**Hand-over note: sewer pipe inspection crawler**

I visited a small workshop that builds drain survey gear to order for local contractors. They want a wheeled, tethered crawler with camera and lamps, and expect to sell about 30 a year, one or two at a time.

**The job.** Crews survey wet, slimy pipes from 200 mm clear bore upwards. They reach them through 600 mm manholes and stay at street level throughout. The crawler hangs from their pole, which ends in an M8 female thread, and must be let go and picked up from above. Allow for a 170 N jerk on the pole.

**Targets**
- No longer than 500 mm from nose to tether plug, and no heavier than 7.5 kg.
- At least 12 m/min, over 100 m of tether.
- It must correct its own course, so that it doesn't climb the pipe wall.
- One picture must show the pipe ahead and both side walls.
- If it dies, it is dragged out by the tether: 300 N, straight back, round a bend or up the manhole.
- IP68, flooded to 4 m of water.
- A worn wheel comes off at the roadside with a hand key, without opening the sealed body.

**What it plugs into.** Their reel gives 96 V DC at up to 2 A. In steady running the crawler may draw 75 W. The 4.5 mm tether carries the supply and one data pair, and ends in a four-contact female M12 A-coded plug with an M12 x 1 ring.

**Money.** They aim at a works cost of about €6,000 each and can't spend more than €4,000 on tooling. They have no objection to bought parts.

Crews test for gas before they start, so no explosion approval is asked for.

**Design reasoning**

## What the pipe and the manhole ask

I plan on 6.5 kg, or 64 N. The load cases are:
- a knock of about eight times the weight on one wheel, 520 N
- 170 N on the pole
- 300 N on the tether
- gas pressure inside the body.

Four metres of water is 0.39 bar. I fill the body with dry nitrogen at 0.5 bar, so a leak flows outward. A relief valve opens at 0.7 bar, and the body must stand 1 bar.

## Turning in a narrow pipe

| Choice | Option | Result |
|---|---|---|
| Front wheels | Four rubber tyres | Driving gives a turning moment of at most grip x 52 mm; dragging the wheels sideways takes grip x 105 mm. It turns only with spinning tyres |
| | Steered front wheels | At 20 degrees a 120 mm wheel swings in by 60 x sin 20 = 21 mm a side, into the gearing |
| | **Omni wheels in front** | The nose rolls sideways about the rear axle, with no steering gear |
| Motors | Across the body, at the wheels | 94 mm each, with 90 mm between the wheel seats for both |
| | **One lengthwise a side** | Needs a bevel pair, but two motors drive four wheels |
| Camera | Pan and tilt | Two more sealed axes to pay for |
| | **Fixed, 185 degree lens** | No moving seal |

The cost aim settles the last two: two motors and a fixed camera.

## Front and rear must roll alike

A chain ties both wheels of a side 1:1, so all the weight gives grip. Unequal rolling radii would make them scrub. The front rollers have a 9 mm belly radius, centred 51 mm from the axle and 53 mm from the vehicle's middle. The rear tyre's outer shoulder has the same radius in the same place. In a 200 mm pipe both touch at asin(53/91) = 36 degrees and roll on 58.3 mm.

## Torque, speed and chain

With the bail off, the crawler weighs 62 N. At a grip of 0.6 it pulls 37 N. If one side does it all, that takes 37 x 0.06 = 2.2 N m. Each 24 V gear motor gives 1.6 N m at 78 rpm. An 18:36 bevel pair turns this into 39 rpm and, after losses, 2.5 N m, with a peak of about 2.5 x 1.6/1.2 = 3.3 N m at the current limit.

The 210 mm wheelbase is 35 pitches of 6 mm chain. With 18-tooth sprockets the loop closes at 2 x 35 + 18 = 88 links. An acetal guide and rail keep the chain off motor and floor. A shoe, set from above, takes up wear.

## Axles that come out with the lid shut

Each stub axle stands in a 6001 bearing in its cartridge and, by a hexagon, in its sprocket's bearing 38 mm further in. The 520 N knock puts 520 x 49.5/37.9 = 680 N on the 6001, which is rated 2.36 kN static. Two shaft seals stand back to back, one against sewage and one against gas. They run on a hardened 17 mm track.

## A body milled round its contents

The hull is 56 mm wide between the rear tyres, 104 at the waist, where the motors lie, and 84 in front. A die-casting tool would have to be paid for by 30 hulls a year. A sand casting would still need every seat milled and might be porous. I mill the hull from a block. Aluminium is chosen for mass; stainless steel is 2.9 times as dense.

At 1 bar the 3 mm floor, 82 mm wide, bears about 0.5 x 0.1 x 82²/3² = 37 MPa, against a yield of about 240. The lid is pushed up with about 2.1 kN (0.1 MPa on 208 cm²), held by twelve M3 screws.

## Materials and processes

| Pieces | Material | Process, and what it asks |
|---|---|---|
| Hull, lid, tray, spine, pinion block, motor bracket, bearing keepers, omni hubs and rings | aluminium 6061-T6 | Milled; inside corners have cutter radii |
| Nose housing, clamp ring, cartridges, rims, wheel caps | aluminium 6061-T6 | Turned; round forms with a rim to hold |
| Front and rear axles | stainless steel 420 | Turned, hexagons milled, track hardened and ground |
| Sprockets, pinion shafts | steel C45 | Turned, milled, ground |
| Bumper, chain guides, shoes, rail | acetal (POM) | Milled |
| Tow lug | stainless steel 316 | Milled |
| Tyres, rollers | rubber NBR | Moulded onto rim and bush: 60 and 660 a year justify two simple moulds |
| Roller bushes | brass C360 | Turned |
| Buffers | rubber NBR | Cut from sheet |
| Crossbar, sleeves | aluminium 6063-T6 | Sawn and drilled |
| Sleeve bands | aluminium 5052-H32 | Laser-cut |
| Hooks, stem | stainless steel 304 | Bent rod, threaded |
| Drive board | FR4 | Etched and reflowed |

Bought: gear motors, bevel gears, chains, bearings, seals, converter, modem, video computer, camera board, lens, dome, lamps, connector, valves, snap hook, pad eyes and fasteners.

## Getting it down, and dragging it out

A bail on the pole carries two open hooks, which catch pad eyes on the hull's sides. For recovery, a bight of the tether lies round a thimble. A snap hook rated 45 kg takes its pull to a steel lug on the tail, and the end at the plug stays slack.

## Power and leads

Warm, and with the supply 5% low, the 8.7 ohm tether loop still delivers 2 x (91.2 - 2 x 8.7) = 148 W at the reel's 2 A. A converter on the tray makes 24 V. The tray also separates the chains from the tether's leads. Motor leads rise through grommets, and no lead crosses a moving joint.

## Building and servicing

1. Build the drive on its spine, screw on the tray and then the electronics, which cover its screws, and lower the whole onto two dowels in the hull.
2. Plug the four axle units in from outside. In front, choose the shims that set the bevel gears' backlash.
3. Fit tail fittings, pad eyes and bumper, then the lamps, which overhang the bumper, and the camera. Close the lid, fill with nitrogen and test under water.
4. Fit the wheels, each held by one M4 screw through its cap.

## Check against the brief

| Target | Verdict |
|---|---|
| 200 mm bore | Met as drawn: the rear caps pass the wall by 5 mm. The tyre's outer rib has only about 0.6 mm, less the tyre's squash, so it may rub at a stepped joint: to be tried under load, and the rib lowered if it drags |
| 500 mm long, 600 mm manhole | Met: 440 mm, and about 540 with the tether's slack loop |
| 7.5 kg | 6.5 kg estimated; to be weighed |
| 12 m/min | Met: 39 x 2π x 0.0583 = 14.3 m/min in a 200 mm pipe, faster in larger ones |
| 100 m of tether | Supply met: 148 W against 75. Data link to be tested, and the workshop asked whether its reel takes 10BASE-T1L. 37 N of pull against tether drag in slime to be tested; if the wheels slip, it needs ballast or softer tyres |
| 75 W | To be tested: 24 V x 2.8 A = 67 W leaves 8 W for the converter's losses |
| Course correction | The drive board has a slope sensor and a bridge for each motor; its software is still to be written, then tested in slime |
| Ahead and both walls in one picture | Met by the 185 degree lens if the sensor takes in its full width, which a trial picture must show; bumper and lid edge cut into it below and above |
| 300 N recovery | To be tested in all three directions, with the twine that binds the bight. A steep pull can lay the tether against the plug, so before release the plug needs a guard or the lug a clearer place |
| Pole, 170 N | M8 thread met; strength, and unhooking from the street, to be tested |
| IP68 at 4 m | To be tested; the workshop has yet to say for how long |
| Wheel change | Met: one screw, body shut |
| €6,000, €4,000 tooling | Not costed: parts and moulds must be quoted first; served by two motors, a fixed camera, a milled hull and moulds for rubber only |

Weak spots, of which the first stays open:
- Lid screws stand up to 102 mm apart. The lid bends between them and pries on them, so the worst one bears far more than a twelfth of the 2.1 kN. Its load and the gap over the O-ring are to be worked out, then tested at 1 bar; a lid that fails needs more screws or thickness.
- On a flat floor the omni wheels dip by about 0.6 mm between rollers.
- A set of shims belongs to one bore, so front axle units can't be swapped without setting them again.
- A hard drop on the nose may bend the bumper; two screws change it.

design.py (build123d, millimetres) builds the pieces and their assembly, and ends with product, the parts list, where each made piece names the folder of its shop programs. Its other words: bodies: what moves as one, the first standing still; joins: how the copies of a body hold; joints: a tree, each at 0 in the pose drawn; holds_by: the pair that keeps a setting, or hand, or load; couples: gears, screws, belts and cables; rolls: how it runs on the floor; cables: drawn only; order: each copy with the way it comes from, and how far; show: about six seconds of the product at work; slack: loose by nature, but captive; along: threaded on before the wire is fixed; in_place: wound, tied or threaded where it sits; yearly: how many are made in a year; spec: the ratings, loads, sizes and flows of such a product; turn: leaves its place by turning; drives: what moves each axis. Part 1 of 3:

FILE: design.py
"""Tethered sewer inspection crawler: two lugged rear tyres, two omni wheels in front, one motor a side, a fixed fisheye camera."""

import math
from collections import namedtuple

from build123d import *


# ---- Skeleton: x forward, y left, z up
WHEEL_R = 60
AXLE_X = 105  # half the wheelbase
AXLE_Z = WHEEL_R
TYRE_Y, OMNI_Y = 51, 53  # middle planes of the rear and front wheels
SIDES = (1, -1)  # left, right

# ---- Threads: pitch, clearance hole
PITCH = {2: 0.4, 2.5: 0.45, 3: 0.5, 4: 0.7, 5: 0.8, 8: 1.25}
CLEAR = {2: 2.4, 2.5: 2.9, 3: 3.4, 4: 4.5, 5: 5.5}
RUN_OUT = 2  # pitches of drilled hole under a blind thread
LEAD_IN = 0.5
EDGE = 0.4
DOWEL_PRESS, DOWEL_PLAY = 0.02, 0.02

# ---- Ball bearings, sealed. Each is pressed onto its shaft first, and then slides into its seat.
Bearing = namedtuple("Bearing", "bore outside width inner_ring shoulder")
WHEEL_BEARING = Bearing(12, 28, 8, 17.1, 25)  # 6001
SPROCKET_BEARING = Bearing(17, 26, 5, 19.9, 24)  # 6803
PINION_BEARING = Bearing(10, 22, 6, 13.8, 19)  # 6900
INNER_RING_PRESS, OUTER_RING_PLAY = 0.01, 0.01  # m5 and H7

# ---- Hull
HULL_BOTTOM, HULL_TOP = 32, 112
TAIL_X, NOSE_X = -147, 170
TAIL_Y, WAIST_Y, FRONT_Y = 28, 52, 42  # half widths
WAIST_X = 68
WELL_R = WHEEL_R + 3
CARTRIDGE_Y, BOSS_D = 45, 55  # a raised seat for each cartridge, inside its wheel
CHIN_X, CHIN_Y, CHIN_Z = 194, 18, 39  # ledge under the bumper
FLOOR_Z, LEDGE_Z = 35, 85  # levels inside
POCKET_R = 8.5
ROOM_TAIL, ROOM_STEP, ROOM_NOSE, ROOM_TAIL_Y = -134, -43, 158, 22
UPPER_ROOM = [(ROOM_TAIL, ROOM_TAIL_Y, POCKET_R), (ROOM_STEP, ROOM_TAIL_Y, 10), (ROOM_STEP, 41, POCKET_R), (30, 41, 10), (42, 36, 10),
              (116, 36, 10), (128, 28, 10), (ROOM_NOSE, 28, POCKET_R)]  # x, y, corner radius
NECK_Y, BAY_STEP, BULKHEAD_X = 14.5, -38, 138  # the tray rests on a ledge each side of the neck, and on the bulkhead
DRIVE_BAY = [UPPER_ROOM[0], (-60, ROOM_TAIL_Y, POCKET_R), (-52.5, NECK_Y, 3), (BAY_STEP, NECK_Y, 3), (BAY_STEP, 41, POCKET_R), *UPPER_ROOM[3:6], (126.5, 29, POCKET_R)]
NOSE_BAY = [(BULKHEAD_X, 28, POCKET_R), UPPER_ROOM[-1]]
CORD, GLAND_W, GLAND_DEPTH = 2, 2.7, 1.5  # O-ring groove for 2 mm cord, ISO 3601
GLAND_OFFSET = 3  # from the room's edge to the middle of the lid's groove
M3_DEPTH, LID_THREAD, M4_DEPTH, EYE_THREAD = 6, 7, 8, 7.6  # blind threads

# ---- Lid
LID_T = 4
LID_TOP = HULL_TOP + LID_T
LID_REAR_STEP, LID_FRONT_STEP = -76, 71
VISOR_X, VISOR_Y = 187, 26
LID_CORNER = 3.5  # inside corners
LID_OUTLINE = [(TAIL_X, TAIL_Y, 2), (LID_REAR_STEP, TAIL_Y, LID_CORNER), (LID_REAR_STEP, WAIST_Y, 1), (LID_FRONT_STEP, WAIST_Y, 1),
               (LID_FRONT_STEP, FRONT_Y, LID_CORNER), (NOSE_X, FRONT_Y, 2), (VISOR_X, VISOR_Y, 2)]
REBATE_X, REBATE_W, REBATE_DEPTH = -75, 10, 2.5  # clears the tyre under the lid's rear step
LID_HOLES = [(x, s * y) for x, y in ((-143, 21), (-53, 29), (-53, 48), (49, 47), (134, 36), (166, 13)) for s in SIDES]
DRYER_X, VALVE_X = 134, 150
VALVE_WELL, VALVE_WELL_DEPTH = 20, 2

# ---- Nose
CAMERA_Z = 77
NOSE_D, NOSE_T, NOSE_SPIGOT, NOSE_SPIGOT_L = 50, 3, 32, 12
NOSE_PCD = 43
SPIGOT_PLAY = 0.04  # H7/g6
NOSE_GLAND_Z = -7
LENS_THREAD, LENS_PITCH = 12, 0.5  # S-mount
LENS_WELL, LENS_WELL_Z, LOCK_RING_T = 22, -3, 2  # the lock ring leaves 1 mm to focus in
SENSOR_HOLES, SENSOR_THREAD = 20, 5.2  # S-mount holder spacing
DOME_D, DOME_WALL, DOME_FLANGE, DOME_FLANGE_T, DOME_CENTRE = 28, 2, 37, 2, 3
DOME_GLAND_D, DOME_GLAND_W, DOME_GLAND_DEPTH = 30.5, 2, 1.05  # for 1.5 mm cord
DOME_GAP = 0.1  # the glass rides on its O-ring and isn't pinched between metal faces
CLAMP_T = 4
LAMPS = [(s * 24, CAMERA_Z + up * 23) for up in (1, -1) for s in SIDES]  # y, z
FITTING_THREAD, FITTING_PITCH, FITTING_HEAD, FITTING_STUD = 8, 1, 12, 8  # lamps and valves, M8 x 1
LAMP_THREAD, LAMP_WAY = 9.5, 19  # depths of thread and lead hole
BUMPER_T, BUMPER_ROUND = 8, 3
BUMPER_OUTLINE = [(NOSE_X, FRONT_Y, 0), (186, 34, 30), (222, 0, 16)]
BUMPER_HOLES = [(188, s * 14) for s in SIDES]  # ahead of the visor, where a key reaches them

# ---- Tail: tether socket, relief valve, tow lug
SOCKET_Z = 89
SOCKET_FLANGE, SOCKET_FLANGE_T, SOCKET_HOLES = 26, 3, 20  # M12 connector to IEC 61076-2-101 on a square flange: four screws keep it from turning
SOCKET_BORE, SOCKET_PLAY, SOCKET_TAIL = 16, 0.1, 12.5  # its potted spigot ends inside the wall, so that the tray passes it
SOCKET_RING, SOCKET_CORD = 18, 1.5  # O-ring under the flange
PLUG_THREAD, PLUG_NUT, PLUG_BODY, TETHER_D = 12, 14.5, 12, 4.5
SOCKET_END, PLUG_START, PLUG_NUT_END, PLUG_BODY_END, PLUG_END = 26, 17, 37, 56, 78  # from the hull's tail
PLUG_BANDS, PLUG_FLATS, PLUG_FLAT_L = 5, 11, 6  # knurled bands on the ring, spanner flats on the body
RELIEF_Z, RELIEF_H, RELIEF_BORE = 66, 8, 3
TOW_Z, TOW_T, TOW_HOLE, TOW_RIM, TOW_REACH, TOW_EDGE = 50, 3.5, 10, 4, 12, 0.8  # the lug passes the snap hook's gate
TOW_FOOT_L, TOW_FOOT_H, TOW_FOOT_T, TOW_ROOT_R, TOW_SCREWS = 42, 10, 4, 3.5, 33

# ---- Strain relief. A bight of the tether lies round a thimble, and a snap hook takes its pull to the tow lug; the plug's end stays slack
SNAP_L, SNAP_WIRE, SNAP_WIDE, SNAP_EYE, SNAP_RIVET, SNAP_TIP = 40, 4, 20, 6, 6.6, 22  # DIN 5299 C
BIGHT_R, THIMBLE_WALL, THIMBLE_GAP = 3 * TETHER_D, 1, 4.5
SEIZING_START, SEIZING_L, TWINE_D = 22, 20, 1  # from the thimble's middle

# ---- Pad eyes
EYE_X, EYE_Z = -1, 97.5
EYE_HOLES, EYE_T, EYE_R, EYE_WIRE, EYE_LEG = 36, 1.5, 8.5, 4, 9

# ---- Axle cartridges
SPIGOT_D, SPIGOT_L = 38, 11
SPIGOT_GLAND_Z = -6
FLANGE_D, FLANGE_T, FLANGE_PCD = 54, 3, 46
SNOUT_D, SNOUT_L = 35, 12
BORE_CLIP_T, BORE_GROOVE_D, BORE_GROOVE_W, BORE_GROOVE_EDGE = 1.2, 29.4, 1.3, 2.1  # circlip DIN 472
BEARING_Z = BORE_GROOVE_EDGE + BORE_GROOVE_W - SPIGOT_L
TRACK_D, SEAL_OD, GAS_SEAL_OD, SEAL_W, GREASE_GAP = 17, 30, 28, 5, 0.5  # two shaft seals back to back, packed with grease: one faces the sewage, one the gas
SEAL_Z = SNOUT_L - SEAL_W
GAS_SEAL_Z = SEAL_Z - GREASE_GAP - SEAL_W

AXLE_D, AXLE_START = WHEEL_BEARING.bore, 1.5
BEARING_Y = CARTRIDGE_Y + BEARING_Z
SEAT_Y, FRONT_HUB_Y, REAR_HUB_Y = 57.5, 65, 73  # the shoulder that the hubs stop on, and their outer faces
HUB_GRIP = 0.3  # the axle ends short of the hub's face, so that the cap clamps the hub
WHEEL_HEX, SPROCKET_HEX, HEX_PLAY, HEX_CORNER = 12, 10, 0.04, 0.6  # across flats; the corners are turned back to so much over the flats
HEX_PILOT = 0.2  # the hole for the broach is so much under the flats
SLIDING_PLAY, SPROCKET_FLOAT = 0.02, 0.3
CLIP_T, CLIP_GROOVE_D, CLIP_GROOVE_W = 1, 11.5, 1.1  # circlip DIN 471
KEY_B, KEY_L, KEY_SHAFT, KEY_HUB, KEY_Y = 4, 10, 2.5, 1.8, 28.5  # parallel key DIN 6885, under the bevel wheel
AXLE_THREAD = 7

SPINE_T, SPINE_BOTTOM, SPINE_END, SPINE_WEB = 10, 40, AXLE_X + 18, 2  # the web parts the left and right sprockets' bearings
SPINE_OUTLINE = [(-SPINE_END, SPINE_BOTTOM, 8), (SPINE_END, SPINE_BOTTOM, 8), (SPINE_END, LEDGE_Z), (-108, LEDGE_Z), (-SPINE_END, 70, 8)]  # x, z
SPINE_SCREWS, SPINE_DOWELS = (-98, -25, 48, 114), (-85, 92)  # x
NOTCH_Z = 56  # the spine and the pinion block are halved into each other
# A keeper lies between each sprocket and its bearing, and holds the outer ring in the spine when the axle is drawn
KEEPER_D, KEEPER_BORE, KEEPER_T, KEEPER_PLAY, KEEPER_ARM, KEEPER_LUG_R = 28, 22, 2, 0.1, 21.5, 3
KEEPER_ANGLES = {AXLE_X: 150, -AXLE_X: 20}  # its lug points up between the strands: past the pinion in front, over the lifted strand behind
CHAIN_Y, CHAIN_PITCH, SPROCKET_TEETH = 9.5, 6, 18  # roller chain 04-1, ISO 606
CHAIN_ROLLER, CHAIN_INSIDE, CHAIN_LINK, CHAIN_W, CHAIN_H, CHAIN_PIN = 4, 2.8, 4.1, 7.4, 5, 1.85
SPROCKET_T, SPROCKET_COLLAR, SPROCKET_OD = 2.6, 19.5, 37.2
SPROCKET_R = CHAIN_PITCH / 2 / math.sin(math.pi / SPROCKET_TEETH)
CHAIN_LINKS = 4 * AXLE_X // CHAIN_PITCH + SPROCKET_TEETH
CHAIN_BOTTOM = AXLE_Z - SPROCKET_R - CHAIN_H / 2
MODULE, PINION_TEETH, GEAR_TEETH, FACE_WIDTH, BACKLASH = 1, 18, 36, 6, 0.15
GEAR_HUB, GEAR_BACK = 19, 12  # the wheel passes through the hull's bore; its back lies so far from the cones' apex
# A shim ring on each side of the bevel wheel sets the mesh. They are chosen from 0.2 to 0.8, 1 together, so that the teeth run free with the axle pushed in
SHIM_D, SHIM_T, SHIM_PLAY = 18, 0.5, 0.06  # DIN 988
PINION_BORE, PINION_FLAT, PINION_HUB, PINION_L = 8, 3.5, 14, 11
PINION_BACK, PINION_SCREW = 24, 21.5  # from the cones' apex
COLLAR_D, COLLAR_L = 13.5, 6  # of the pinion shaft, between its two bearings
# The gearhead's shaft sits in a reamed bore of the pinion shaft, H7/h6. Two set screws in the collar clamp it, one on its flat and one square to that:
# at 2 N m each they hold about 6 N m, against 2.1 at the current limit. They are tightened with the rear bearing against the bracket, which takes the thrust
COUPLING_L, COUPLING_DEPTH, COUPLING_PLAY = 2, 15.5, 0.01
COUPLING_SCREW, COUPLING_SCREW_L, COUPLING_ACCESS = 4, 5, 5
BLOCK_H, BLOCK_LIP, BLOCK_END_PLAY, BLOCK_SLOT, BLOCK_THREAD = 27, 1.2, 0.1, SPINE_T + 0.04, 10.5
BLOCK_BORE_L = 2 * PINION_BEARING.width + COLLAR_L + BLOCK_END_PLAY
BLOCK_L = BLOCK_BORE_L + BLOCK_LIP
BLOCK_X = AXLE_X - PINION_BACK - 2 * PINION_BEARING.width - COLLAR_L  # its rear face
BLOCK_SCREWS = (BLOCK_X + 4.5, BLOCK_X + 14.5)  # x
BRACKET_T, BRACKET_CORNER, BRACKET_DOWEL, BRACKET_DOWEL_L = 5, 10.5, 3, 8
MOTOR_X, MOTOR_Y = BLOCK_X - BRACKET_T, 21.5
BRACKET_SCREWS = [(s * (MOTOR_Y + up * BRACKET_CORNER), up * BRACKET_CORNER) for s in SIDES for up in (1, -1)]  # y, and z from the motors' level
BRACKET_DOWELS = [(s * (MOTOR_Y + BRACKET_CORNER), -BRACKET_CORNER) for s in SIDES]
MOTOR_D, GEARHEAD_L, MOTOR_L, ENCODER_D, ENCODER_L = 26, 40, 42, 23, 12
MOTOR_PILOT, MOTOR_PCD, MOTOR_THREAD, MOTOR_SCREW_WELL, MOTOR_SCREW_SUNK = 13, 20, 6, 4.8, 2.7
MOTOR_SHAFT, MOTOR_SHAFT_L, MOTOR_FLAT, MOTOR_FLAT_L = 6, 18, 2.5, 12
MOTOR_PLUG = 88  # behind the gearhead's face
GUIDE_X, GUIDE_T, GUIDE_SLOT, GUIDE_PLAY = -42, 8, 20, 0.2  # a hairpin inside each chain keeps both strands off the motor
GUIDE_R = SPROCKET_R - CHAIN_H / 2 - GUIDE_PLAY
GUIDE_HOLES = [(GUIDE_X - 4, up * 6) for up in (1, -1)]  # x, and z from the motors' level
RAIL_L, RAIL_W, RAIL_T, RAIL_HOLES = 120, 26, 4, (-45, 45)  # keeps the lower strands off the floor
HEAD_WELL, GUIDE_SUNK, RAIL_SUNK = 6.2, 2.3, 1.9  # for M3 button heads
# A shoe lifts the lower strand, the slack one going forward, behind the guide's nose. Its stroke takes up 11.5 mm, 2.2% of the chain.
# It is set from above: one screw draws it up, and a second locks it
SHOE_X, SHOE_L, SHOE_T, SHOE_R, SHOE_STROKE, SHOE_LOCK = -72, 18, 8, 12, 18, 6.5
SHOE_PEG, SHOE_PEG_Z, SHOE_PLAY = 8, 52, 0.3  # its peg slides in the spine, its back on the hull's wall
SHOE_Y, SHOE_BOTTOM, SHOE_TOP = ROOM_TAIL_Y - SHOE_PLAY - SHOE_T / 2, FLOOR_Z + 0.5, LEDGE_Z - SHOE_STROKE  # drawn at the foot of its stroke

TRAY_T = 5
TRAY_TOP = LEDGE_Z + TRAY_T
# The tray reaches the tail wall, and so shuts the chains off from the tether's leads; these leave the socket through a blind well in it
TRAY_OUTLINE = [(ROOM_TAIL + 0.5, 21.5, 8), (ROOM_STEP + 0.5, 21.5, 10.5), (ROOM_STEP + 0.5, 40.5, 8), (29, 40.5, 10), (41, 35.5, 10), (115, 35.5, 10), (127, 27.5, 11), (BULKHEAD_X, 27.5, 2)]
LEAD_WELL_L, LEAD_WELL_W, LEAD_WELL_DEPTH, LEAD_WELL_R = 9.5, 16, 3, 3.5
TIE_X, TIE_BUNDLE, TIE_W, TIE_T, TIE_HEAD_L, TIE_HEAD_H, TIE_HOLE, TIE_EYE_T = -119, 5, 3.6, 1.2, 6.4, 4.6, 4.4, 1.8  # a screwed-on cable tie grips both leads
TIE_ARM, TIE_Z = TIE_BUNDLE / 2 + TIE_HEAD_H + TIE_HOLE, (TIE_BUNDLE + TIE_T + TIE_HEAD_L) / 2  # from the leads to its screw, and to the tray
TRAY_HOLES = [(x, s * 20) for x in (-44, 132.5) for s in SIDES]
TRAY_DOWELS = [(-50.5, 18), (132.5, 0)]  # in the hull
DOWEL_D, DOWEL_L, DOWEL_DEPTH = 4, 10, 5.5
COUNTERSINK, COUNTERSUNK = 9.2, 0.1  # for M4 to ISO 10642, and how far its head lies under the face
GROMMET_HOLE, GROMMET_PANEL, GROMMET_BORE, GROMMET_D, GROMMET_LIP = 12, 3, 9.5, 14.5, 1.2  # the hole passes a motor's plug, and the split grommet goes round its lead
GROMMET_WELL, GROMMET_BARB = GROMMET_D + 0.5, 0.4
CONVERTER_X, CONVERTER_L, CONVERTER_W, CONVERTER_H, CONVERTER_FLANGE, CONVERTER_BASE = -79, 50, 26, 17, 6.5, 2
CONVERTER_HOLES = [(CONVERTER_X + end * (CONVERTER_L + CONVERTER_FLANGE) / 2, s * 9) for end in (1, -1) for s in SIDES]
MODEM_X, MODEM_L, MODEM_W, MODEM_H = -30, 28, 26, 7
MODEM_HOLES, MODEM_PLUGS = [(0, s * 9.5) for s in SIDES], [(-8, 8), (8, 8)]  # from its middle; the sockets for the tether's pair and for the computer
RESISTOR_HOLE, RESISTOR_T, RESISTOR_LEAD = (-21, -34.5), 3.2, 17  # TO-220; its lead starts so far ahead of the hole
STANDOFF_H, BOARD_T = 6, 1.6
BOARD_Z = TRAY_TOP + STANDOFF_H
BOARD_X, BOARD_L, BOARD_W = 30, 76, 64
BOARD_HOLES = [(x, s * 28) for x in (-24, 22) for s in SIDES]  # from the board's middle
COMPUTER_X, COMPUTER_W = 101, 40
COMPUTER_HOLES = [(x, s * 16) for x in (-16, 16) for s in SIDES]
STANDOFFS = [(BOARD_X + x, y) for x, y in BOARD_HOLES] + [(COMPUTER_X + x, y) for x, y in COMPUTER_HOLES]
MOTOR_PLUGS_Y, LAMP_PLUGS_Y, RESISTOR_PLUG_X = 17.5, (26, -26, 17, -17), -10  # from the board's middle
LEAD_Z = BOARD_Z + BOARD_T + 3  # height at which the leads enter their sockets

# ---- Omni wheel; z runs outward from the plane of the pins
ROLLERS, ROLLER_D, ROLLER_L = 11, 18, 18.4
PIN_CIRCLE = WHEEL_R - ROLLER_D / 2
PIN_D, PIN_L = 3, 26
BUSH_D, BUSH_L, BUSH_BORE = 5, 19.2, 3.1
OMNI_T, OMNI_R, OMNI_ROOT, NOTCH_W, NOTCH_R = 5, 56, 41, 19.6, 1.6  # the bosses clear the wall of a 200 mm pipe
OMNI_SCREW_R = 48.5
BOSS_ANGLE = 12  # from a corner of the hexagon
ROLLER_ANGLE = BOSS_ANGLE + 180 / ROLLERS
OMNI_BORE, OMNI_RECESS, OMNI_DOME, OMNI_DOME_H, OMNI_BOSS = 60, SNOUT_D + 2, 44, 8, 22  # the hub reaches over the cartridge's snout
OMNI_SEAT, OMNI_END = SEAT_Y - OMNI_Y, FRONT_HUB_Y - OMNI_Y
FRONT_CAP_D, FRONT_CAP_CROWN, FRONT_CAP_SKIRT = 69, 48, OMNI_END - OMNI_T - 0.2
FRONT_CAP_H, FRONT_CAP_EDGE_H = 3, 1  # above the hub's face
FRONT_CAP_LAND = 2.5  # straight rim for the collet

# ---- Rear wheel; z runs outward from the tyre's middle plane
TYRE_W, BEAD_W, RIM_D = 40, 37, 70
SIDEWALL_R, SHOULDER_R = 42, 9
# The outer shoulder has the rollers' radius and lies in their plane, so that front and rear roll on one radius in any pipe from 200 mm up
FLANK_ANGLE, FLANK_ROOT_R = 45, 43  # the flank beyond it stays off the wall; its grooves run out at this radius
LUGS, LUG_DEPTH, LUG_W = 14, 4.5, 13
RIB_R, RIB_ROUND, RIB_DEPTH = 48, 3, 9  # the outer sidewall ends in a round rib, from which the lugs start
CELL_PCD, CELL_D, CELL_DEPTH = 88, 10, 26  # cells cored from the inner side soften the tyre
RIM_BORE, RIM_FLANGE, RIM_FLANGE_T, RIM_PILOT, RIM_PILOT_L = 62, 76, 2, 62, 2
RIM_FLOOR, RIM_END = SEAT_Y - TYRE_Y, REAR_HUB_Y - TYRE_Y
CAP_FLOOR, CAP_WELL = 2, 8.5  # metal under the wheel screw's head, and its counterbore
REAR_CAP_H, REAR_CAP_EDGE_H = 4.5, 3.5  # above the hub's face

# ---- Bail
BAIL_X = EYE_X + EYE_R  # it swings on the eyes' front legs
HOOK_Y, HOOK_WIRE, HOOK_R, HOOK_LEAN, HOOK_BEND_R, HOOK_TIP, HOOK_THREAD = 59, 5, 7.5, 30, 8, 8, 15.5  # hooks and stem are bright drawn rod, 400 MPa
SLEEVE_W, SLEEVE_WALL, SLEEVE_Y0, SLEEVE_Y1, SLEEVE_Z = 20, 1.5, 36, 66, 162
SLEEVE_CORNER = 1.5
SLEEVE_SCREW_Y, SLEEVE_SCREW_DROP = 42, 3.5
BAR_W, BAR_L = 16, 100
BAR_SHIFT = (SLEEVE_W - BAR_W) / 2 - SLEEVE_WALL  # the bar lies in the sleeves' upper front corner
BUFFER_W, BUFFER_T, BUFFER_CORNER = 22, 4, 3
BAND_W, BAND_T, BAND_HOLE = 23, 3, BAR_W + 0.2  # closes the sleeve's mouth, beside the buffer
HOOK_TOP = SLEEVE_Z - 0.5
HOOK_CENTRE = EYE_Z + HOOK_R - (EYE_WIRE + HOOK_WIRE) / 2
HOOK_SLANT = (HOOK_R * math.cos(math.radians(HOOK_LEAN)) - HOOK_BEND_R * (1 - math.cos(math.radians(HOOK_LEAN)))) / math.sin(math.radians(HOOK_LEAN))
HOOK_SHANK = HOOK_TOP - HOOK_CENTRE - (HOOK_R + HOOK_BEND_R) * math.sin(math.radians(HOOK_LEAN)) - HOOK_SLANT * math.cos(math.radians(HOOK_LEAN))
HOOK_PATH = [(HOOK_SHANK, HOOK_LEAN, HOOK_BEND_R), (HOOK_SLANT, -180 - HOOK_LEAN, HOOK_R), (HOOK_TIP, 0, 0)]  # straight, bend, radius
STEM_D, STEM_THREAD = 8, 22
POLE_THREAD = 12  # M8 at the stem's top, for the pole
STOP_SCREW_Y = 9.5  # its head lies against a flat of the stem's nut
STEM_OUT, STEM_BACK, STEM_BEND_R, STEM_CRANK = 55, 33, 12, 12  # slants; the pole's end comes back in line with the hooks
STEM_RETURN = (STEM_CRANK * math.sin(math.radians(STEM_OUT)) + 2 * STEM_BEND_R * (math.cos(math.radians(STEM_BACK)) - math.cos(math.radians(STEM_OUT)))) / math.sin(math.radians(STEM_BACK))
STEM_PATH = [(25, -STEM_OUT, STEM_BEND_R), (STEM_CRANK, STEM_OUT + STEM_BACK, STEM_BEND_R), (STEM_RETURN, -STEM_BACK, STEM_BEND_R), (16, 0, 0)]

UP = (Align.CENTER, Align.CENTER, Align.MIN)
DOWN = (Align.CENTER, Align.CENTER, Align.MAX)
TOP, BELOW, AHEAD, BEHIND = (0, 0, 1), (0, 0, -1), (1, 0, 0), (-1, 0, 0)


# ---------------------------------------------------------------- sketches and features that recur

def shape(corners):
    """A closed outline through (x, y) or (x, y, corner radius)."""
    with BuildSketch() as sketch:
        with BuildLine():
            Polyline(*[c[:2] for c in corners], close=True)
        make_face()
        for x, y, *radius in corners:
            if radius and radius[0]:
                fillet(sketch.vertices().sort_by_distance((x, y, 0))[0], radius[0])
    return sketch.sketch


def plan(half):
    """An outline that is symmetric about x, from the corners of its left half."""
    return shape(half + [(x, -y, r) for x, y, r in reversed(half) if y])


def section(corners):
    """The half section (radius, z) of a round piece, ready to revolve about z."""
    return Plane.XZ * shape(corners)


def bolt_circle(pcd):
    return PolarLocations(pcd / 2, 4, 45)


def bored(corners):
    """Cuts a hole of this half section (radius, z) at each of the current locations."""
    with BuildPart() as hole:
        revolve(section([(0, 0), *corners, (0, corners[-1][1])]), Axis.Z)
    add(hole.part, mode=Mode.SUBTRACT)


def tapped(d, depth):
    """Blind threads, with the tap drill's run-out."""
    core = (d - PITCH[d]) / 2
    bored([(d / 2, 0), (d / 2, -depth), (core, -depth), (core, -depth - RUN_OUT * PITCH[d])])


def seat(d, depth, lead_in=LEAD_IN):
    """Bores with a lead-in chamfer."""
    bored([(d / 2 + lead_in, 0), (d / 2, -lead_in), (d / 2, -depth)])


def hex_bore(across, depth):
    """Broached hexagons with a corner toward x, and the lead-in of their pilot holes."""
    seat(across - HEX_PILOT, depth)
    with BuildPart() as broach:
        with BuildSketch():
            RegularPolygon(across / 2, 6, major_radius=False)
        extrude(amount=-depth)
    add(broach.part, mode=Mode.SUBTRACT)


def flatted(d, flat):
    """The section of a shaft with one flat, toward +x."""
    with BuildSketch() as sketch:
        Circle(d / 2)
        with Locations((flat, 0)):
            Rectangle(d, d, align=(Align.MIN, Align.CENTER), mode=Mode.SUBTRACT)
    return sketch.sketch


def facing_down(z):
    return Plane((0, 0, z), x_dir=(1, 0, 0), z_dir=(0, 0, -1))


def ring_groove(root_d, z, width):
    """The section of a groove round a spigot or shaft."""
    return section([(root_d / 2, z), (root_d, z), (root_d, z + width), (root_d / 2, z + width)])


def bent_rod(d, path, heading):
    """Rod bent in the xz plane, from the origin up (1) or down (-1): (straight, bend to the left, radius) in turn."""
    left = Axis((0, 0, 0), (0, -1, 0))
    with BuildPart() as rod:
        with BuildLine() as line:
            at, way = Vector(0, 0, 0), Vector(0, 0, heading)
            for straight, angle, radius in path:
                at = Line(at, at + way * straight) @ 1
                if angle:
                    middle = at + way.rotate(left, math.copysign(90, angle)) * radius
                    half, end = (middle + (at - middle).rotate(left, angle * part) for part in (0.5, 1))
                    ThreePointArc(at, half, end)
                    at, way = end, way.rotate(left, angle)
        with BuildSketch():
            Circle(d / 2)
        sweep(path=line.wire())
    return rod.part


def side_plane(x, y, z, side):
    """On the left (1) or right (-1) side: z outward, x up."""
    return Plane((x, side * y, z), x_dir=(0, 0, 1), z_dir=(0, side, 0))


STATIONS = [(x, y, s) for x, y in ((AXLE_X, FRONT_Y), (-AXLE_X, TAIL_Y)) for s in SIDES]  # front left, front right, rear left, rear right
WALLS = [side_plane(x, CARTRIDGE_Y, AXLE_Z, s) for x, y, s in STATIONS]  # the cartridges' seats
NOSE = Plane((NOSE_X, 0, CAMERA_Z), x_dir=(0, 1, 0), z_dir=(1, 0, 0))
TAIL = Plane((TAIL_X, 0, SOCKET_Z), x_dir=(0, 0, 1), z_dir=(-1, 0, 0))
RELIEF, TOW = (TAIL.shift_origin((TAIL_X, 0, z)) for z in (RELIEF_Z, TOW_Z))
SOCKET_SCREWS = GridLocations(SOCKET_HOLES, SOCKET_HOLES, 2, 2).local_locations
TOW_HOLES = [((TOW_T - TOW_FOOT_H) / 2, s * TOW_SCREWS / 2) for s in SIDES]
LAMP_SEATS = [NOSE.shift_origin((NOSE_X, y, z)) for y, z in LAMPS]
KEEPERS = [Plane((x, s * SPINE_T / 2, AXLE_Z), x_dir=Vector(AHEAD).rotate(Axis.Y, -KEEPER_ANGLES[x]), z_dir=(0, s, 0)) for x, y, s in STATIONS]
KEEPER_HOLES = [(spot.X, spot.Z) for spot in (p.from_local_coords((KEEPER_ARM, 0)) for p in KEEPERS[::2])]  # left and right share a hole
EYE_SEATS = [Plane((EYE_X, s * WAIST_Y, EYE_Z), x_dir=(1, 0, 0), z_dir=(0, s, 0)) for s in SIDES]


def gland_line():
    """The middle line of the lid's O-ring, as a face."""
    with BuildSketch() as line:
        add(plan(UPPER_ROOM))
        offset(amount=GLAND_OFFSET)
    return line.sketch


# ---------------------------------------------------------------- hull and covers

def make_hull():
    with BuildPart() as hull:
        with BuildSketch(Plane.XY.offset(HULL_BOTTOM)):
            add(plan([(TAIL_X, TAIL_Y, 0), (-WAIST_X, TAIL_Y, 0), (-WAIST_X, WAIST_Y, 0), (WAIST_X, WAIST_Y, 0), (WAIST_X, FRONT_Y, 0), (NOSE_X, FRONT_Y, 0)]))
        extrude(amount=HULL_TOP - HULL_BOTTOM)
        with BuildSketch(Plane.XY.offset(HULL_BOTTOM)):
            add(plan([(NOSE_X, FRONT_Y, 0), (CHIN_X, CHIN_Y, 0)]))
        extrude(amount=CHIN_Z - HULL_BOTTOM)
        for x, y, s in STATIONS:  # wheel wells, and the seats that stand in them
            with Locations(side_plane(x, y, AXLE_Z, s)):
                Cylinder(WELL_R, WAIST_Y, align=UP, mode=Mode.SUBTRACT)
                Cylinder(BOSS_D / 2, CARTRIDGE_Y - y, align=UP)

        for level, half in ((LEDGE_Z, UPPER_ROOM), (FLOOR_Z, DRIVE_BAY), (FLOOR_Z, NOSE_BAY)):
            with BuildSketch(Plane.XY.offset(level)):
                add(plan(half))
            extrude(amount=HULL_TOP - level, mode=Mode.SUBTRACT)
        with BuildSketch(Plane.XY.offset(HULL_TOP)):  # the lid's O-ring groove
            offset(gland_line().face(), GLAND_W / 2)
            add(offset(gland_line().face(), -GLAND_W / 2, mode=Mode.PRIVATE), mode=Mode.SUBTRACT)
        extrude(amount=-GLAND_DEPTH, mode=Mode.SUBTRACT)

        with Locations(*[(x, y, HULL_TOP) for x, y in LID_HOLES]):
            tapped(3, LID_THREAD)
        with Locations(*[(x, y, LEDGE_Z) for x, y in TRAY_HOLES]):
            tapped(4, M4_DEPTH)
        with Locations(*[(x, y, LEDGE_Z) for x, y in TRAY_DOWELS]):
            Hole((DOWEL_D - DOWEL_PRESS) / 2, DOWEL_DEPTH + 1)
        with Locations(*[(x, y, CHIN_Z) for x, y in BUMPER_HOLES]):
            Hole(4 / 2, CHIN_Z - HULL_BOTTOM)

        with Locations(*WALLS):
            seat(SPIGOT_D, CARTRIDGE_Y, 2 * LEAD_IN)
            with bolt_circle(FLANGE_PCD):
                tapped(3, M3_DEPTH)
        with Locations(*EYE_SEATS):
            with GridLocations(EYE_HOLES, 0, 2, 1):
                tapped(4, EYE_THREAD)
        with Locations(NOSE):
            seat(NOSE_SPIGOT, NOSE_SPIGOT_L + 1, 2 * LEAD_IN)
            with bolt_circle(NOSE_PCD):
                tapped(3, M3_DEPTH)
        with Locations(*LAMP_SEATS):
            Hole(FITTING_THREAD / 2, LAMP_THREAD)
            Hole((FITTING_THREAD - FITTING_PITCH) / 2, LAMP_WAY)
        with Locations(TAIL):
            seat(SOCKET_BORE, ROOM_TAIL - TAIL_X + 1, EDGE)
            with Locations(*SOCKET_SCREWS):
                tapped(3, M3_DEPTH)
        with Locations(RELIEF):
            Hole(FITTING_THREAD / 2, ROOM_TAIL - TAIL_X + 1)
        with Locations(TOW):
            with Locations(*TOW_HOLES):
                tapped(4, EYE_THREAD)
    return hull.part


def make_lid():
    with BuildPart() as lid:
        with BuildSketch():
            add(plan(LID_OUTLINE))
        extrude(amount=LID_T)
        with BuildSketch():
            with Locations(*[(REBATE_X, s * (WAIST_Y + REBATE_W / 2)) for s in SIDES]):
                SlotCenterToCenter(2 * (WAIST_Y - TAIL_Y), REBATE_W, rotation=90)
        extrude(amount=REBATE_DEPTH, mode=Mode.SUBTRACT)
        with Locations(*LID_HOLES, (DRYER_X, 0)):
            Hole(CLEAR[3] / 2)
        with Locations((VALVE_X, 0, LID_T)):
            CounterBoreHole(FITTING_THREAD / 2 + 0.1, VALVE_WELL / 2, VALVE_WELL_DEPTH)
    return lid.part


def make_bumper():
    with BuildPart() as bumper:
        with BuildSketch():
            add(plan(BUMPER_OUTLINE))
        extrude(amount=BUMPER_T)
        fillet(bumper.edges().group_by(Axis.Z)[-1].sort_by(Axis.X)[1:], BUMPER_ROUND)
        with Locations(*BUMPER_HOLES):
            Hole(CLEAR[4] / 2)
    return bumper.part


def tow_outline():
    """The lug and its foot as seen from above."""
    half, foot = TOW_HOLE / 2 + TOW_RIM, TOW_FOOT_L / 2
    left = [(foot, 0, 0), (foot, TOW_FOOT_T, LEAD_IN), (half, TOW_FOOT_T, TOW_ROOT_R), (half, TOW_REACH, 0)]
    with BuildSketch(Plane.YZ) as outline:
        add(shape(left + [(-x, y, r) for x, y, r in reversed(left)]))
        with Locations((0, TOW_REACH)):
            Circle(half)
    return outline.sketch


def make_tow_lug():
    """z = 0 lies on the hull's tail; x is up."""
    with BuildPart() as lug:
        extrude(Pos(TOW_T / 2, 0) * tow_outline(), TOW_FOOT_H, dir=BEHIND)
        with Locations((-TOW_T / 2, 0, TOW_FOOT_T)):
            Box(TOW_FOOT_H, TOW_FOOT_L, TOW_FOOT_L, align=(Align.MAX, Align.CENTER, Align.MIN), mode=Mode.SUBTRACT)
        with Locations(*[Plane((s * TOW_T / 2, 0, TOW_REACH), z_dir=(s, 0, 0)) for s in SIDES]):
            seat(TOW_HOLE, TOW_T, TOW_EDGE)
        with Locations(*TOW_HOLES):
            Hole(CLEAR[4] / 2)
    return lug.part


NOSE_R = (NOSE_SPIGOT - SPIGOT_PLAY) / 2
NOSE_BACK = [(NOSE_R - LEAD_IN, -NOSE_SPIGOT_L), (NOSE_R, LEAD_IN - NOSE_SPIGOT_L), (NOSE_R, 0), (NOSE_D / 2, 0), (NOSE_D / 2, NOSE_T)]
NOSE_WELL = [(LENS_WELL / 2 + LEAD_IN, NOSE_T), (LENS_WELL / 2, NOSE_T - LEAD_IN), (LENS_WELL / 2, LENS_WELL_Z), (LENS_THREAD / 2, LENS_WELL_Z)]


def make_nose_housing():
    with BuildPart() as nose:
        revolve(section([(LENS_THREAD / 2, -NOSE_SPIGOT_L), *NOSE_BACK, *NOSE_WELL]), Axis.Z)
        revolve(ring_groove(NOSE_SPIGOT - 2 * GLAND_DEPTH, NOSE_GLAND_Z, GLAND_W), Axis.Z, mode=Mode.SUBTRACT)
        with BuildSketch(Plane.XY.offset(NOSE_T)):  # the dome's O-ring groove
            Circle((DOME_GLAND_D + DOME_GLAND_W) / 2)
            Circle((DOME_GLAND_D - DOME_GLAND_W) / 2, mode=Mode.SUBTRACT)
        extrude(amount=-DOME_GLAND_DEPTH, mode=Mode.SUBTRACT)
        with bolt_circle(NOSE_PCD):
            Hole(CLEAR[3] / 2)
        with Locations(facing_down(-NOSE_SPIGOT_L)):
            with GridLocations(SENSOR_HOLES, 0, 2, 1):
                tapped(2, SENSOR_THREAD)
    return nose.part


CLAMP_BORE, CLAMP_REBATE, CLAMP_DEPTH = DOME_D / 2 + 0.3, DOME_FLANGE / 2 + 0.1, DOME_FLANGE_T + DOME_GAP


def make_clamp_ring():
    with BuildPart() as ring:
        revolve(section([(CLAMP_REBATE + EDGE, 0), (NOSE_D / 2, 0), (NOSE_D / 2, CLAMP_T - EDGE), (NOSE_D / 2 - EDGE, CLAMP_T), (CLAMP_BORE + EDGE, CLAMP_T),
                         (CLAMP_BORE, CLAMP_T - EDGE), (CLAMP_BORE, CLAMP_DEPTH), (CLAMP_REBATE, CLAMP_DEPTH), (CLAMP_REBATE, EDGE)]), Axis.Z)
        with bolt_circle(NOSE_PCD):
            Hole(CLEAR[3] / 2)
    return ring.part


# ---------------------------------------------------------------- axles and drive

SPIGOT_R = (SPIGOT_D - SPIGOT_PLAY) / 2
CARTRIDGE_SPIGOT = [(SPIGOT_R - LEAD_IN, -SPIGOT_L), (SPIGOT_R, LEAD_IN - SPIGOT_L), (SPIGOT_R, 0), (FLANGE_D / 2, 0)]
CARTRIDGE_SNOUT = [(SNOUT_D / 2 - LEAD_IN, SNOUT_L), (SNOUT_D / 2, SNOUT_L - LEAD_IN), (SNOUT_D / 2, FLANGE_T), (FLANGE_D / 2 - EDGE, FLANGE_T), (FLANGE_D / 2, FLANGE_T - EDGE)]
BEARING_SEAT_R, WEB_R, WEB_Z = (WHEEL_BEARING.outside + OUTER_RING_PLAY) / 2, WHEEL_BEARING.shoulder / 2, BEARING_Z + WHEEL_BEARING.width
CARTRIDGE_INNER_SEAT = [(BEARING_SEAT_R + EDGE, -SPIGOT_L), (BEARING_SEAT_R, EDGE - SPIGOT_L), (BEARING_SEAT_R, WEB_Z), (WEB_R, WEB_Z)]
CARTRIDGE_OUTER_SEAT = [(SEAL_OD / 2 + LEAD_IN, SNOUT_L), (SEAL_OD / 2, SNOUT_L - LEAD_IN), (SEAL_OD / 2, SEAL_Z), (GAS_SEAL_OD / 2 + EDGE, SEAL_Z),
                        (GAS_SEAL_OD / 2, SEAL_Z - EDGE), (GAS_SEAL_OD / 2, GAS_SEAL_Z), (WEB_R, GAS_SEAL_Z)]


def make_cartridge():
    with BuildPart() as cartridge:
        revolve(section(CARTRIDGE_SPIGOT + CARTRIDGE_SNOUT[::-1] + CARTRIDGE_OUTER_SEAT + CARTRIDGE_INNER_SEAT[::-1]), Axis.Z)
        revolve(ring_groove(SPIGOT_D - 2 * GLAND_DEPTH, SPIGOT_GLAND_Z, GLAND_W), Axis.Z, mode=Mode.SUBTRACT)
        with Locations((0, 0, BEARING_Z)):  # the circlip's groove
            Cylinder(BORE_GROOVE_D / 2, BORE_GROOVE_W, align=DOWN, mode=Mode.SUBTRACT)
        with bolt_circle(FLANGE_PCD):
            Hole(CLEAR[3] / 2)
    return cartridge.part


SHANK_R, JOURNAL_R, TRACK_R = (AXLE_D - SLIDING_PLAY) / 2, (AXLE_D + INNER_RING_PRESS) / 2, TRACK_D / 2  # the bearing is tight; the bevel wheel slides on
SHANK_Y, TRACK_Y = CHAIN_Y + SPROCKET_T / 2 + SPROCKET_FLOAT, BEARING_Y + WHEEL_BEARING.width
FRONT_GROOVE_Y, REAR_GROOVE_Y = MOTOR_Y - CLIP_GROOVE_W, BEARING_Y - CLIP_GROOVE_W  # behind the bevel wheel, and behind the bearing
AXLE_INNER_END = [(SPROCKET_HEX / 2 - LEAD_IN, AXLE_START), (SPROCKET_HEX / 2 + HEX_CORNER, AXLE_START + 1.5), (SPROCKET_HEX / 2 + HEX_CORNER, SHANK_Y), (SHANK_R - 0.1, SHANK_Y)]


def axle_outer_end(hub_y):
    """From the end face to the seals' lead-in."""
    end, corner = hub_y - HUB_GRIP, WHEEL_HEX / 2 + HEX_CORNER
    return [(corner - 1, end), (corner, end - 1), (corner, SEAT_Y), (TRACK_R - LEAD_IN, SEAT_Y), (TRACK_R, SEAT_Y - 0.9)]


def stub_axle(hub_y, groove_y):
    end = hub_y - HUB_GRIP
    with BuildPart() as axle:
        revolve(section([(0, AXLE_START), *AXLE_INNER_END, (SHANK_R, SHANK_Y + 0.1), (SHANK_R, REAR_GROOVE_Y), (JOURNAL_R, BEARING_Y), (JOURNAL_R, TRACK_Y), (TRACK_R, TRACK_Y),
                         *axle_outer_end(hub_y)[::-1], (0, end)]), Axis.Z)
        revolve(ring_groove(CLIP_GROOVE_D, groove_y, CLIP_GROOVE_W), Axis.Z, mode=Mode.SUBTRACT)
        for across, z0, z1 in ((SPROCKET_HEX, AXLE_START, SHANK_Y), (WHEEL_HEX, SEAT_Y, end)):
            with BuildSketch(Plane.XY.offset(z0)):
                Circle(across)
                RegularPolygon((across - HEX_PLAY) / 2, 6, major_radius=False, mode=Mode.SUBTRACT)
            extrude(amount=z1 - z0, mode=Mode.SUBTRACT)
        with Locations((0, 0, end)):
            tapped(4, AXLE_THREAD)
    return axle.part


def make_front_axle():
    with BuildPart() as axle:
        add(stub_axle(FRONT_HUB_Y, FRONT_GROOVE_Y))
        with BuildSketch(Plane.YZ.offset(AXLE_D / 2 - KEY_SHAFT)):
            with Locations((0, KEY_Y)):
                SlotOverall(KEY_L, KEY_B, rotation=90)
        extrude(amount=KEY_B, mode=Mode.SUBTRACT)
    return axle.part


def make_rear_axle():
    return stub_axle(REAR_HUB_Y, REAR_GROOVE_Y)


SPROCKET_JOURNAL_R = (SPROCKET_BEARING.bore + INNER_RING_PRESS) / 2
SPROCKET_END, SPROCKET_SHOULDER = SPINE_WEB / 2 - CHAIN_Y, SPINE_WEB / 2 + SPROCKET_BEARING.width - CHAIN_Y
SPROCKET_FACE = [(SPROCKET_OD / 2 - 2, SPROCKET_T / 2), (SPROCKET_OD / 2, SPROCKET_T / 2 - 0.6)]  # the teeth are thinned toward their tips
SPROCKET_BACK = [(SPROCKET_COLLAR / 2, SPROCKET_SHOULDER), (SPROCKET_COLLAR / 2, -SPROCKET_T / 2), *[(r, -z) for r, z in SPROCKET_FACE]]


def sprocket_gap():
    """The room of one roller, toward +x."""
    seat_r, spread, mouth_x = 0.51 * CHAIN_ROLLER, math.radians(22), SPROCKET_OD / 2 + CHAIN_ROLLER
    foot = (SPROCKET_R - seat_r * math.sin(spread), seat_r * math.cos(spread))
    mouth = (mouth_x, foot[1] + (mouth_x - foot[0]) * math.tan(spread))
    with BuildSketch() as gap:
        with BuildLine():
            ThreePointArc(foot, (SPROCKET_R - seat_r, 0), (foot[0], -foot[1]))
            Polyline((foot[0], -foot[1]), (mouth[0], -mouth[1]), mouth, foot)
        make_face()
    return gap.sketch


def make_sprocket():
    """The teeth are centred on z = 0; the hub, below them, is the journal of its bearing."""
    with BuildPart() as sprocket:
        revolve(section([(0, SPROCKET_END), (SPROCKET_JOURNAL_R - EDGE, SPROCKET_END), (SPROCKET_JOURNAL_R, SPROCKET_END + EDGE), (SPROCKET_JOURNAL_R, SPROCKET_SHOULDER),
                         *SPROCKET_BACK, *SPROCKET_FACE[::-1], (0, SPROCKET_T / 2)]), Axis.Z)
        gap = sprocket_gap()
        with BuildSketch():
            with PolarLocations(0, SPROCKET_TEETH):
                add(gap)
        extrude(amount=SPROCKET_T, both=True, mode=Mode.SUBTRACT)
        with Locations((0, 0, SPROCKET_T / 2)):
            hex_bore(SPROCKET_HEX, SPROCKET_T / 2 - SPROCKET_END)
    return sprocket.part


NOTCH_X0, NOTCH_X1 = MOTOR_X - 0.5, BLOCK_X + BLOCK_L  # the block is set against the notch's front wall
SPINE_SEAT_D, SPINE_SEAT_DEPTH = SPROCKET_BEARING.outside + OUTER_RING_PLAY, (SPINE_T - SPINE_WEB) / 2


def make_spine():
    with BuildPart() as spine:
        with BuildSketch(Plane.XZ):
            add(shape(SPINE_OUTLINE))
            with Locations((SHOE_X, SHOE_PEG_Z + SHOE_STROKE / 2)):
                SlotCenterToCenter(SHOE_STROKE, SHOE_PEG + SHOE_PLAY, rotation=90, mode=Mode.SUBTRACT)
            with Locations((NOTCH_X0, NOTCH_Z)):
                Rectangle(NOTCH_X1 - NOTCH_X0, LEDGE_Z, align=Align.MIN, mode=Mode.SUBTRACT)
            with Locations(*[(x, AXLE_Z + z) for x, z in GUIDE_HOLES]):
                Circle(3 / 2, mode=Mode.SUBTRACT)
            with Locations(*KEEPER_HOLES):
                Circle(2.5 / 2, mode=Mode.SUBTRACT)
        extrude(amount=SPINE_T / 2, both=True)
        with Locations(*[side_plane(x, SPINE_T / 2, AXLE_Z, s) for x, y, s in STATIONS]):
            seat(SPINE_SEAT_D, SPINE_SEAT_DEPTH, EDGE)
            Hole(SPROCKET_BEARING.shoulder / 2, SPINE_T)
        with Locations(*[(x, 0, LEDGE_Z) for x in SPINE_SCREWS]):
            tapped(4, M4_DEPTH)
        with Locations(*[(x, 0, LEDGE_Z) for x in SPINE_DOWELS]):
            Hole((DOWEL_D - DOWEL_PRESS) / 2, DOWEL_DEPTH + 1)
        with Locations(*[(x, 0, NOTCH_Z) for x in BLOCK_SCREWS]):
            Hole(CLEAR[4] / 2)
        with Locations(facing_down(SPINE_BOTTOM)):
            with Locations(*[(x, 0) for x in RAIL_HOLES]):
                tapped(3, LID_THREAD)
    return spine.part


KEEPER_RECESS, KEEPER_RECESS_DEPTH = SPROCKET_BEARING.outside + KEEPER_PLAY, SPROCKET_BEARING.width - SPINE_SEAT_DEPTH + KEEPER_PLAY

def keeper_outline():
    """A ring, drawn out to a lug toward +x."""
    flank = math.acos((KEEPER_D / 2 - KEEPER_LUG_R) / KEEPER_ARM)
    with BuildSketch() as outline:
        Circle(KEEPER_D / 2)
        add(plan([(x + r * math.cos(flank), r * math.sin(flank), 0) for x, r in ((0, KEEPER_D / 2), (KEEPER_ARM, KEEPER_LUG_R))]))
        with Locations((KEEPER_ARM, 0)):
            Circle(KEEPER_LUG_R)
    return outline.sketch


def make_bearing_keeper():
    """z = 0 lies on the spine; the recess centres it on the outer ring."""
    with BuildPart() as keeper:
        extrude(keeper_outline(), KEEPER_T, dir=TOP)
        with Locations(facing_down(0)):
            CounterBoreHole(KEEPER_BORE / 2, KEEPER_RECESS / 2, KEEPER_RECESS_DEPTH)
        with Locations((KEEPER_ARM, 0)):
            Hole(CLEAR[2.5] / 2)
    return keeper.part


# The pinion block and the motor bracket are drawn as seen from ahead: x across, y up from the motors' level, z forward
BLOCK_Y, BLOCK_CORNER, BRACKET_SLOT = MOTOR_Y + BLOCK_H / 2, BLOCK_H / 2 - BRACKET_CORNER, SPINE_T + 1
BLOCK_SEAT_D = PINION_BEARING.outside + OUTER_RING_PLAY
MOTOR_SEATS = [(s * MOTOR_Y, 0) for s in SIDES]
MOTOR_HOLES = [(p.position.X, p.position.Y) for p in PolarLocations(MOTOR_PCD / 2, 4)]
BRACKET_RELIEF = 0.7  # the bracket touches the rear bearings' outer rings only
COUPLING_SCREW_Z = PINION_BEARING.width + COLLAR_L / 2
ACCESS_HOLES = [Plane((s * MOTOR_Y + x * BLOCK_H / 2, y * BLOCK_H / 2, COUPLING_SCREW_Z), z_dir=(x, y, 0)) for s in SIDES for x, y in ((s, 0), (0, s))]  # to the set screws


def make_pinion_block():
    with BuildPart() as block:
        with BuildSketch():
            RectangleRounded(2 * BLOCK_Y, BLOCK_H, BLOCK_CORNER)
            with Locations((0, NOTCH_Z - AXLE_Z)):
                Rectangle(BLOCK_SLOT, BLOCK_H, align=(Align.CENTER, Align.MAX), mode=Mode.SUBTRACT)
        extrude(amount=BLOCK_L)
        with Locations(*[Plane((x, y, 0), z_dir=BELOW) for x, y in MOTOR_SEATS]):
            seat(BLOCK_SEAT_D, BLOCK_BORE_L, EDGE)
            Hole(PINION_BEARING.shoulder / 2)
        with Locations(*BRACKET_SCREWS):
            Hole(CLEAR[3] / 2)
        with Locations(*ACCESS_HOLES):
            Hole(COUPLING_ACCESS / 2, BLOCK_H / 2)
        with Locations(*[Plane((x, y, 0), z_dir=BELOW) for x, y in BRACKET_DOWELS]):
            Hole((BRACKET_DOWEL - DOWEL_PRESS) / 2, BRACKET_DOWEL_L / 2 + 1)
        with Locations(*[Plane((0, NOTCH_Z - AXLE_Z, x - BLOCK_X), z_dir=(0, -1, 0)) for x in BLOCK_SCREWS]):
            tapped(4, BLOCK_THREAD)
    return block.part


def bracket_outline():
    low, over = -BLOCK_H / 2, NOTCH_Z - AXLE_Z + 3
    half = [(BRACKET_SLOT / 2, over, 3.5), (BRACKET_SLOT / 2, low, 1), (BLOCK_Y, low, BLOCK_CORNER), (BLOCK_Y, -low, BLOCK_CORNER)]
    return shape(half + [(-x, y, r) for x, y, r in reversed(half)])


def make_motor_bracket():
    with BuildPart() as bracket:
        with BuildSketch():
            add(bracket_outline())
            with Locations(*BRACKET_SCREWS):
                Circle(3 / 2, mode=Mode.SUBTRACT)
            with Locations(*BRACKET_DOWELS):
                Circle((BRACKET_DOWEL + DOWEL_PLAY) / 2, mode=Mode.SUBTRACT)
        extrude(amount=BRACKET_T)
        with Locations(*[Plane((x, y, 0), z_dir=BELOW) for x, y in MOTOR_SEATS]):
            seat(MOTOR_PILOT, BRACKET_T, EDGE)
        with Locations(*[(x, y, BRACKET_T) for x, y in MOTOR_SEATS]):
            seat(MOTOR_PILOT, BRACKET_T, BRACKET_RELIEF)
            with Locations(*MOTOR_HOLES):
                CounterBoreHole(CLEAR[2.5] / 2, MOTOR_SCREW_WELL / 2, MOTOR_SCREW_SUNK)
    return bracket.part


PINION_JOURNAL_R, PINION_SEAT_R = (PINION_BEARING.bore + INNER_RING_PRESS) / 2, (PINION_BORE - SLIDING_PLAY) / 2
COLLAR_Z = (PINION_BEARING.width, PINION_BEARING.width + COLLAR_L)
PINION_SEAT_Z = COLLAR_Z[1] + PINION_BEARING.width
PINION_SHAFT_END = PINION_SEAT_Z + PINION_L
PINION_SHAFT_NOSE = [(PINION_SEAT_R - EDGE, PINION_SHAFT_END), (PINION_SEAT_R, PINION_SHAFT_END - EDGE), (PINION_SEAT_R, PINION_SEAT_Z), (PINION_JOURNAL_R - 0.3, PINION_SEAT_Z)]
COUPLING_DRILL, COUPLING_DRILLED = MOTOR_SHAFT - 0.2, COUPLING_DEPTH + 1
COUPLING_HOLES = [Plane((x * COLLAR_D / 2, y * COLLAR_D / 2, COUPLING_SCREW_Z), z_dir=(x, y, 0)) for x, y in ((1, 0), (0, 1))]


def make_pinion_shaft():
    """z = 0 is the block's rear face; the pinion's flat and the gearhead's face +x."""
    journal = PINION_JOURNAL_R
    with BuildPart() as shaft:
        revolve(section([(0, PINION_SHAFT_END), *PINION_SHAFT_NOSE, (journal, PINION_SEAT_Z - 0.3), (journal, COLLAR_Z[1]), (COLLAR_D / 2, COLLAR_Z[1]), (COLLAR_D / 2, COLLAR_Z[0]),
                         (journal, COLLAR_Z[0]), (journal, EDGE - COUPLING_L), (journal - EDGE, -COUPLING_L), (0, -COUPLING_L)]), Axis.Z)
        with Locations((PINION_FLAT - SLIDING_PLAY / 2, 0, PINION_SEAT_Z)):
            Box(1, PINION_BORE, PINION_L, align=(Align.MIN, Align.CENTER, Align.MIN), mode=Mode.SUBTRACT)
        with Locations(facing_down(-COUPLING_L)):
            seat(MOTOR_SHAFT, COUPLING_DEPTH)
            Hole(COUPLING_DRILL / 2, COUPLING_DRILLED)
        with Locations(*COUPLING_HOLES):
            Hole(COUPLING_SCREW / 2, COLLAR_D / 2)
    return shaft.part


def shoe_crown():
    """The section, in x and z, of the foot on which the chain slides."""
    with BuildSketch() as crown:
        with Locations((0, SHOE_BOTTOM)):
            Rectangle(SHOE_L, SHOE_R, align=(Align.CENTER, Align.MIN))
        with Locations((0, CHAIN_BOTTOM - SHOE_R)):
            Circle(SHOE_R, mode=Mode.INTERSECT)
    return crown.sketch


SHOE_FACE_Y, SHOE_FOOT_Y, SHOE_PEG_Y = SHOE_Y - SHOE_T / 2, SPINE_T / 2 + SHOE_PLAY, 1


def make_chain_shoe():
    """The left one, about its drawing screw's x."""
    with BuildPart() as shoe:
        with Locations((0, SHOE_Y, SHOE_BOTTOM)):
            Box(SHOE_L, SHOE_T, SHOE_TOP - SHOE_BOTTOM, align=UP)
            Hole(4 / 2)
        chamfer(shoe.faces().sort_by(Axis.Y)[-1].edges(), LEAD_IN)
        with BuildSketch(Plane.XZ.offset(-SHOE_FACE_Y)):
            add(shoe_crown())
        extrude(amount=SHOE_FACE_Y - SHOE_FOOT_Y)
        with BuildSketch(Plane.XZ.offset(-SHOE_FACE_Y)):
            with Locations((0, SHOE_PEG_Z)):
                Circle(SHOE_PEG / 2)
        extrude(amount=SHOE_FACE_Y - SHOE_PEG_Y)
        chamfer(shoe.edges().group_by(Axis.Y)[0], LEAD_IN)
    return shoe.part


def guide_outline():
    end, fork = MOTOR_X - 2, MOTOR_X - GEARHEAD_L - MOTOR_L - ENCODER_L - 2
    with BuildSketch() as outline:
        with Locations((GUIDE_X, 0)):
            Circle(GUIDE_R)
            Rectangle(end - GUIDE_X, 2 * GUIDE_R, align=(Align.MIN, Align.CENTER))
        with Locations((fork, 0)):
            RectangleRounded(2 * (end - fork), GUIDE_SLOT, 3.5, align=(Align.MIN, Align.CENTER), mode=Mode.SUBTRACT)
        fillet(outline.vertices().group_by(Axis.X)[-1], 2)
    return outline.sketch


def make_chain_guide():
    """Lies against the spine, inside the chain, with a prong over and under the motor."""
    with BuildPart() as guide:
        extrude(guide_outline(), GUIDE_T, dir=TOP)
        with Locations(*[(x, y, GUIDE_T) for x, y in GUIDE_HOLES]):
            CounterBoreHole(CLEAR[3] / 2, HEAD_WELL / 2, GUIDE_SUNK)
    return guide.part


def make_chain_rail():
    """z = 0 is the face on which the chains slide."""
    with BuildPart() as rail:
        with BuildSketch():
            RectangleRounded(RAIL_L, RAIL_W, 2)
        extrude(amount=-RAIL_T)
        chamfer(rail.edges().group_by(Axis.Z)[-1], LEAD_IN)
        with Locations(*[Plane((x, 0, -RAIL_T), z_dir=BELOW) for x in RAIL_HOLES]):
            CounterBoreHole(CLEAR[3] / 2, HEAD_WELL / 2, RAIL_SUNK)
    return rail.part


GROMMETS = [(MOTOR_X - MOTOR_PLUG, s * MOTOR_Y) for s in SIDES]  # over the motors' sockets
TRAY_M3 = [*STANDOFFS, *CONVERTER_HOLES, *[(MODEM_X + x, y) for x, y in MODEM_HOLES], RESISTOR_HOLE]
ALL_DOWELS = TRAY_DOWELS + [(x, 0) for x in SPINE_DOWELS]
SHOE_SCREWS, SHOE_LOCKS = ([(SHOE_X + x, s * SHOE_Y) for s in SIDES] for x in (0, SHOE_LOCK))


def make_tray():
    """Carries the drive below and the electronics above, and leads their heat into the hull."""
    with BuildPart() as tray:
        with BuildSketch():
            add(plan(TRAY_OUTLINE))
        extrude(amount=TRAY_T)
        with BuildSketch(Plane((ROOM_TAIL, 0, TRAY_T))):
            RectangleRounded(2 * LEAD_WELL_L, LEAD_WELL_W, LEAD_WELL_R)
        extrude(amount=-LEAD_WELL_DEPTH, mode=Mode.SUBTRACT)
        chamfer(tray.edges(Select.LAST).group_by(Axis.Z)[-1].filter_by(lambda edge: edge.center().X > ROOM_TAIL + 1), LEAD_IN)
        with Locations(*[(x, y, TRAY_T) for x, y in GROMMETS]):
            CounterBoreHole(GROMMET_HOLE / 2, GROMMET_WELL / 2, TRAY_T - GROMMET_PANEL)
        for d, spots in ((CLEAR[4], TRAY_HOLES + SHOE_SCREWS), (DOWEL_D + DOWEL_PLAY, ALL_DOWELS), (3, TRAY_M3), (4, [*SHOE_LOCKS, (TIE_X, -TIE_ARM)])):
            with Locations(*spots):
                Hole(d / 2)
        with Locations(*[(x, 0, TRAY_T) for x in SPINE_SCREWS]):
            CounterSinkHole(CLEAR[4] / 2, COUNTERSINK / 2, counter_sink_angle=90)
    return tray.part


def make_drive_board():
    with BuildPart() as board:
        with BuildSketch():
            Rectangle(BOARD_L, BOARD_W)
            with Locations(*BOARD_HOLES):
                Circle(3.2 / 2, mode=Mode.SUBTRACT)
        extrude(amount=BOARD_T)
    return board.part


# ---------------------------------------------------------------- wheels

def tyre_section(sunk):
    """Over the lugs, or so much under them."""
    bead, wall, tread, outer_r = BEAD_W / 2, TYRE_W / 2, WHEEL_R - sunk, ROLLER_D / 2 - sunk
    crown_end = OMNI_Y - TYRE_Y + outer_r * math.tan(math.radians(FLANK_ANGLE / 2))
    flank_end = FLANK_ROOT_R if sunk else tread - (wall - crown_end) * math.tan(math.radians(FLANK_ANGLE))
    return section([(RIM_D / 2, -bead), (RIM_FLANGE / 2 + 1, -bead), (SIDEWALL_R, -wall), (tread, -wall, SHOULDER_R - sunk), (tread, crown_end, outer_r),
                    (flank_end, wall), (SIDEWALL_R, wall), (RIM_FLANGE / 2 + 1, bead), (RIM_D / 2, bead)])
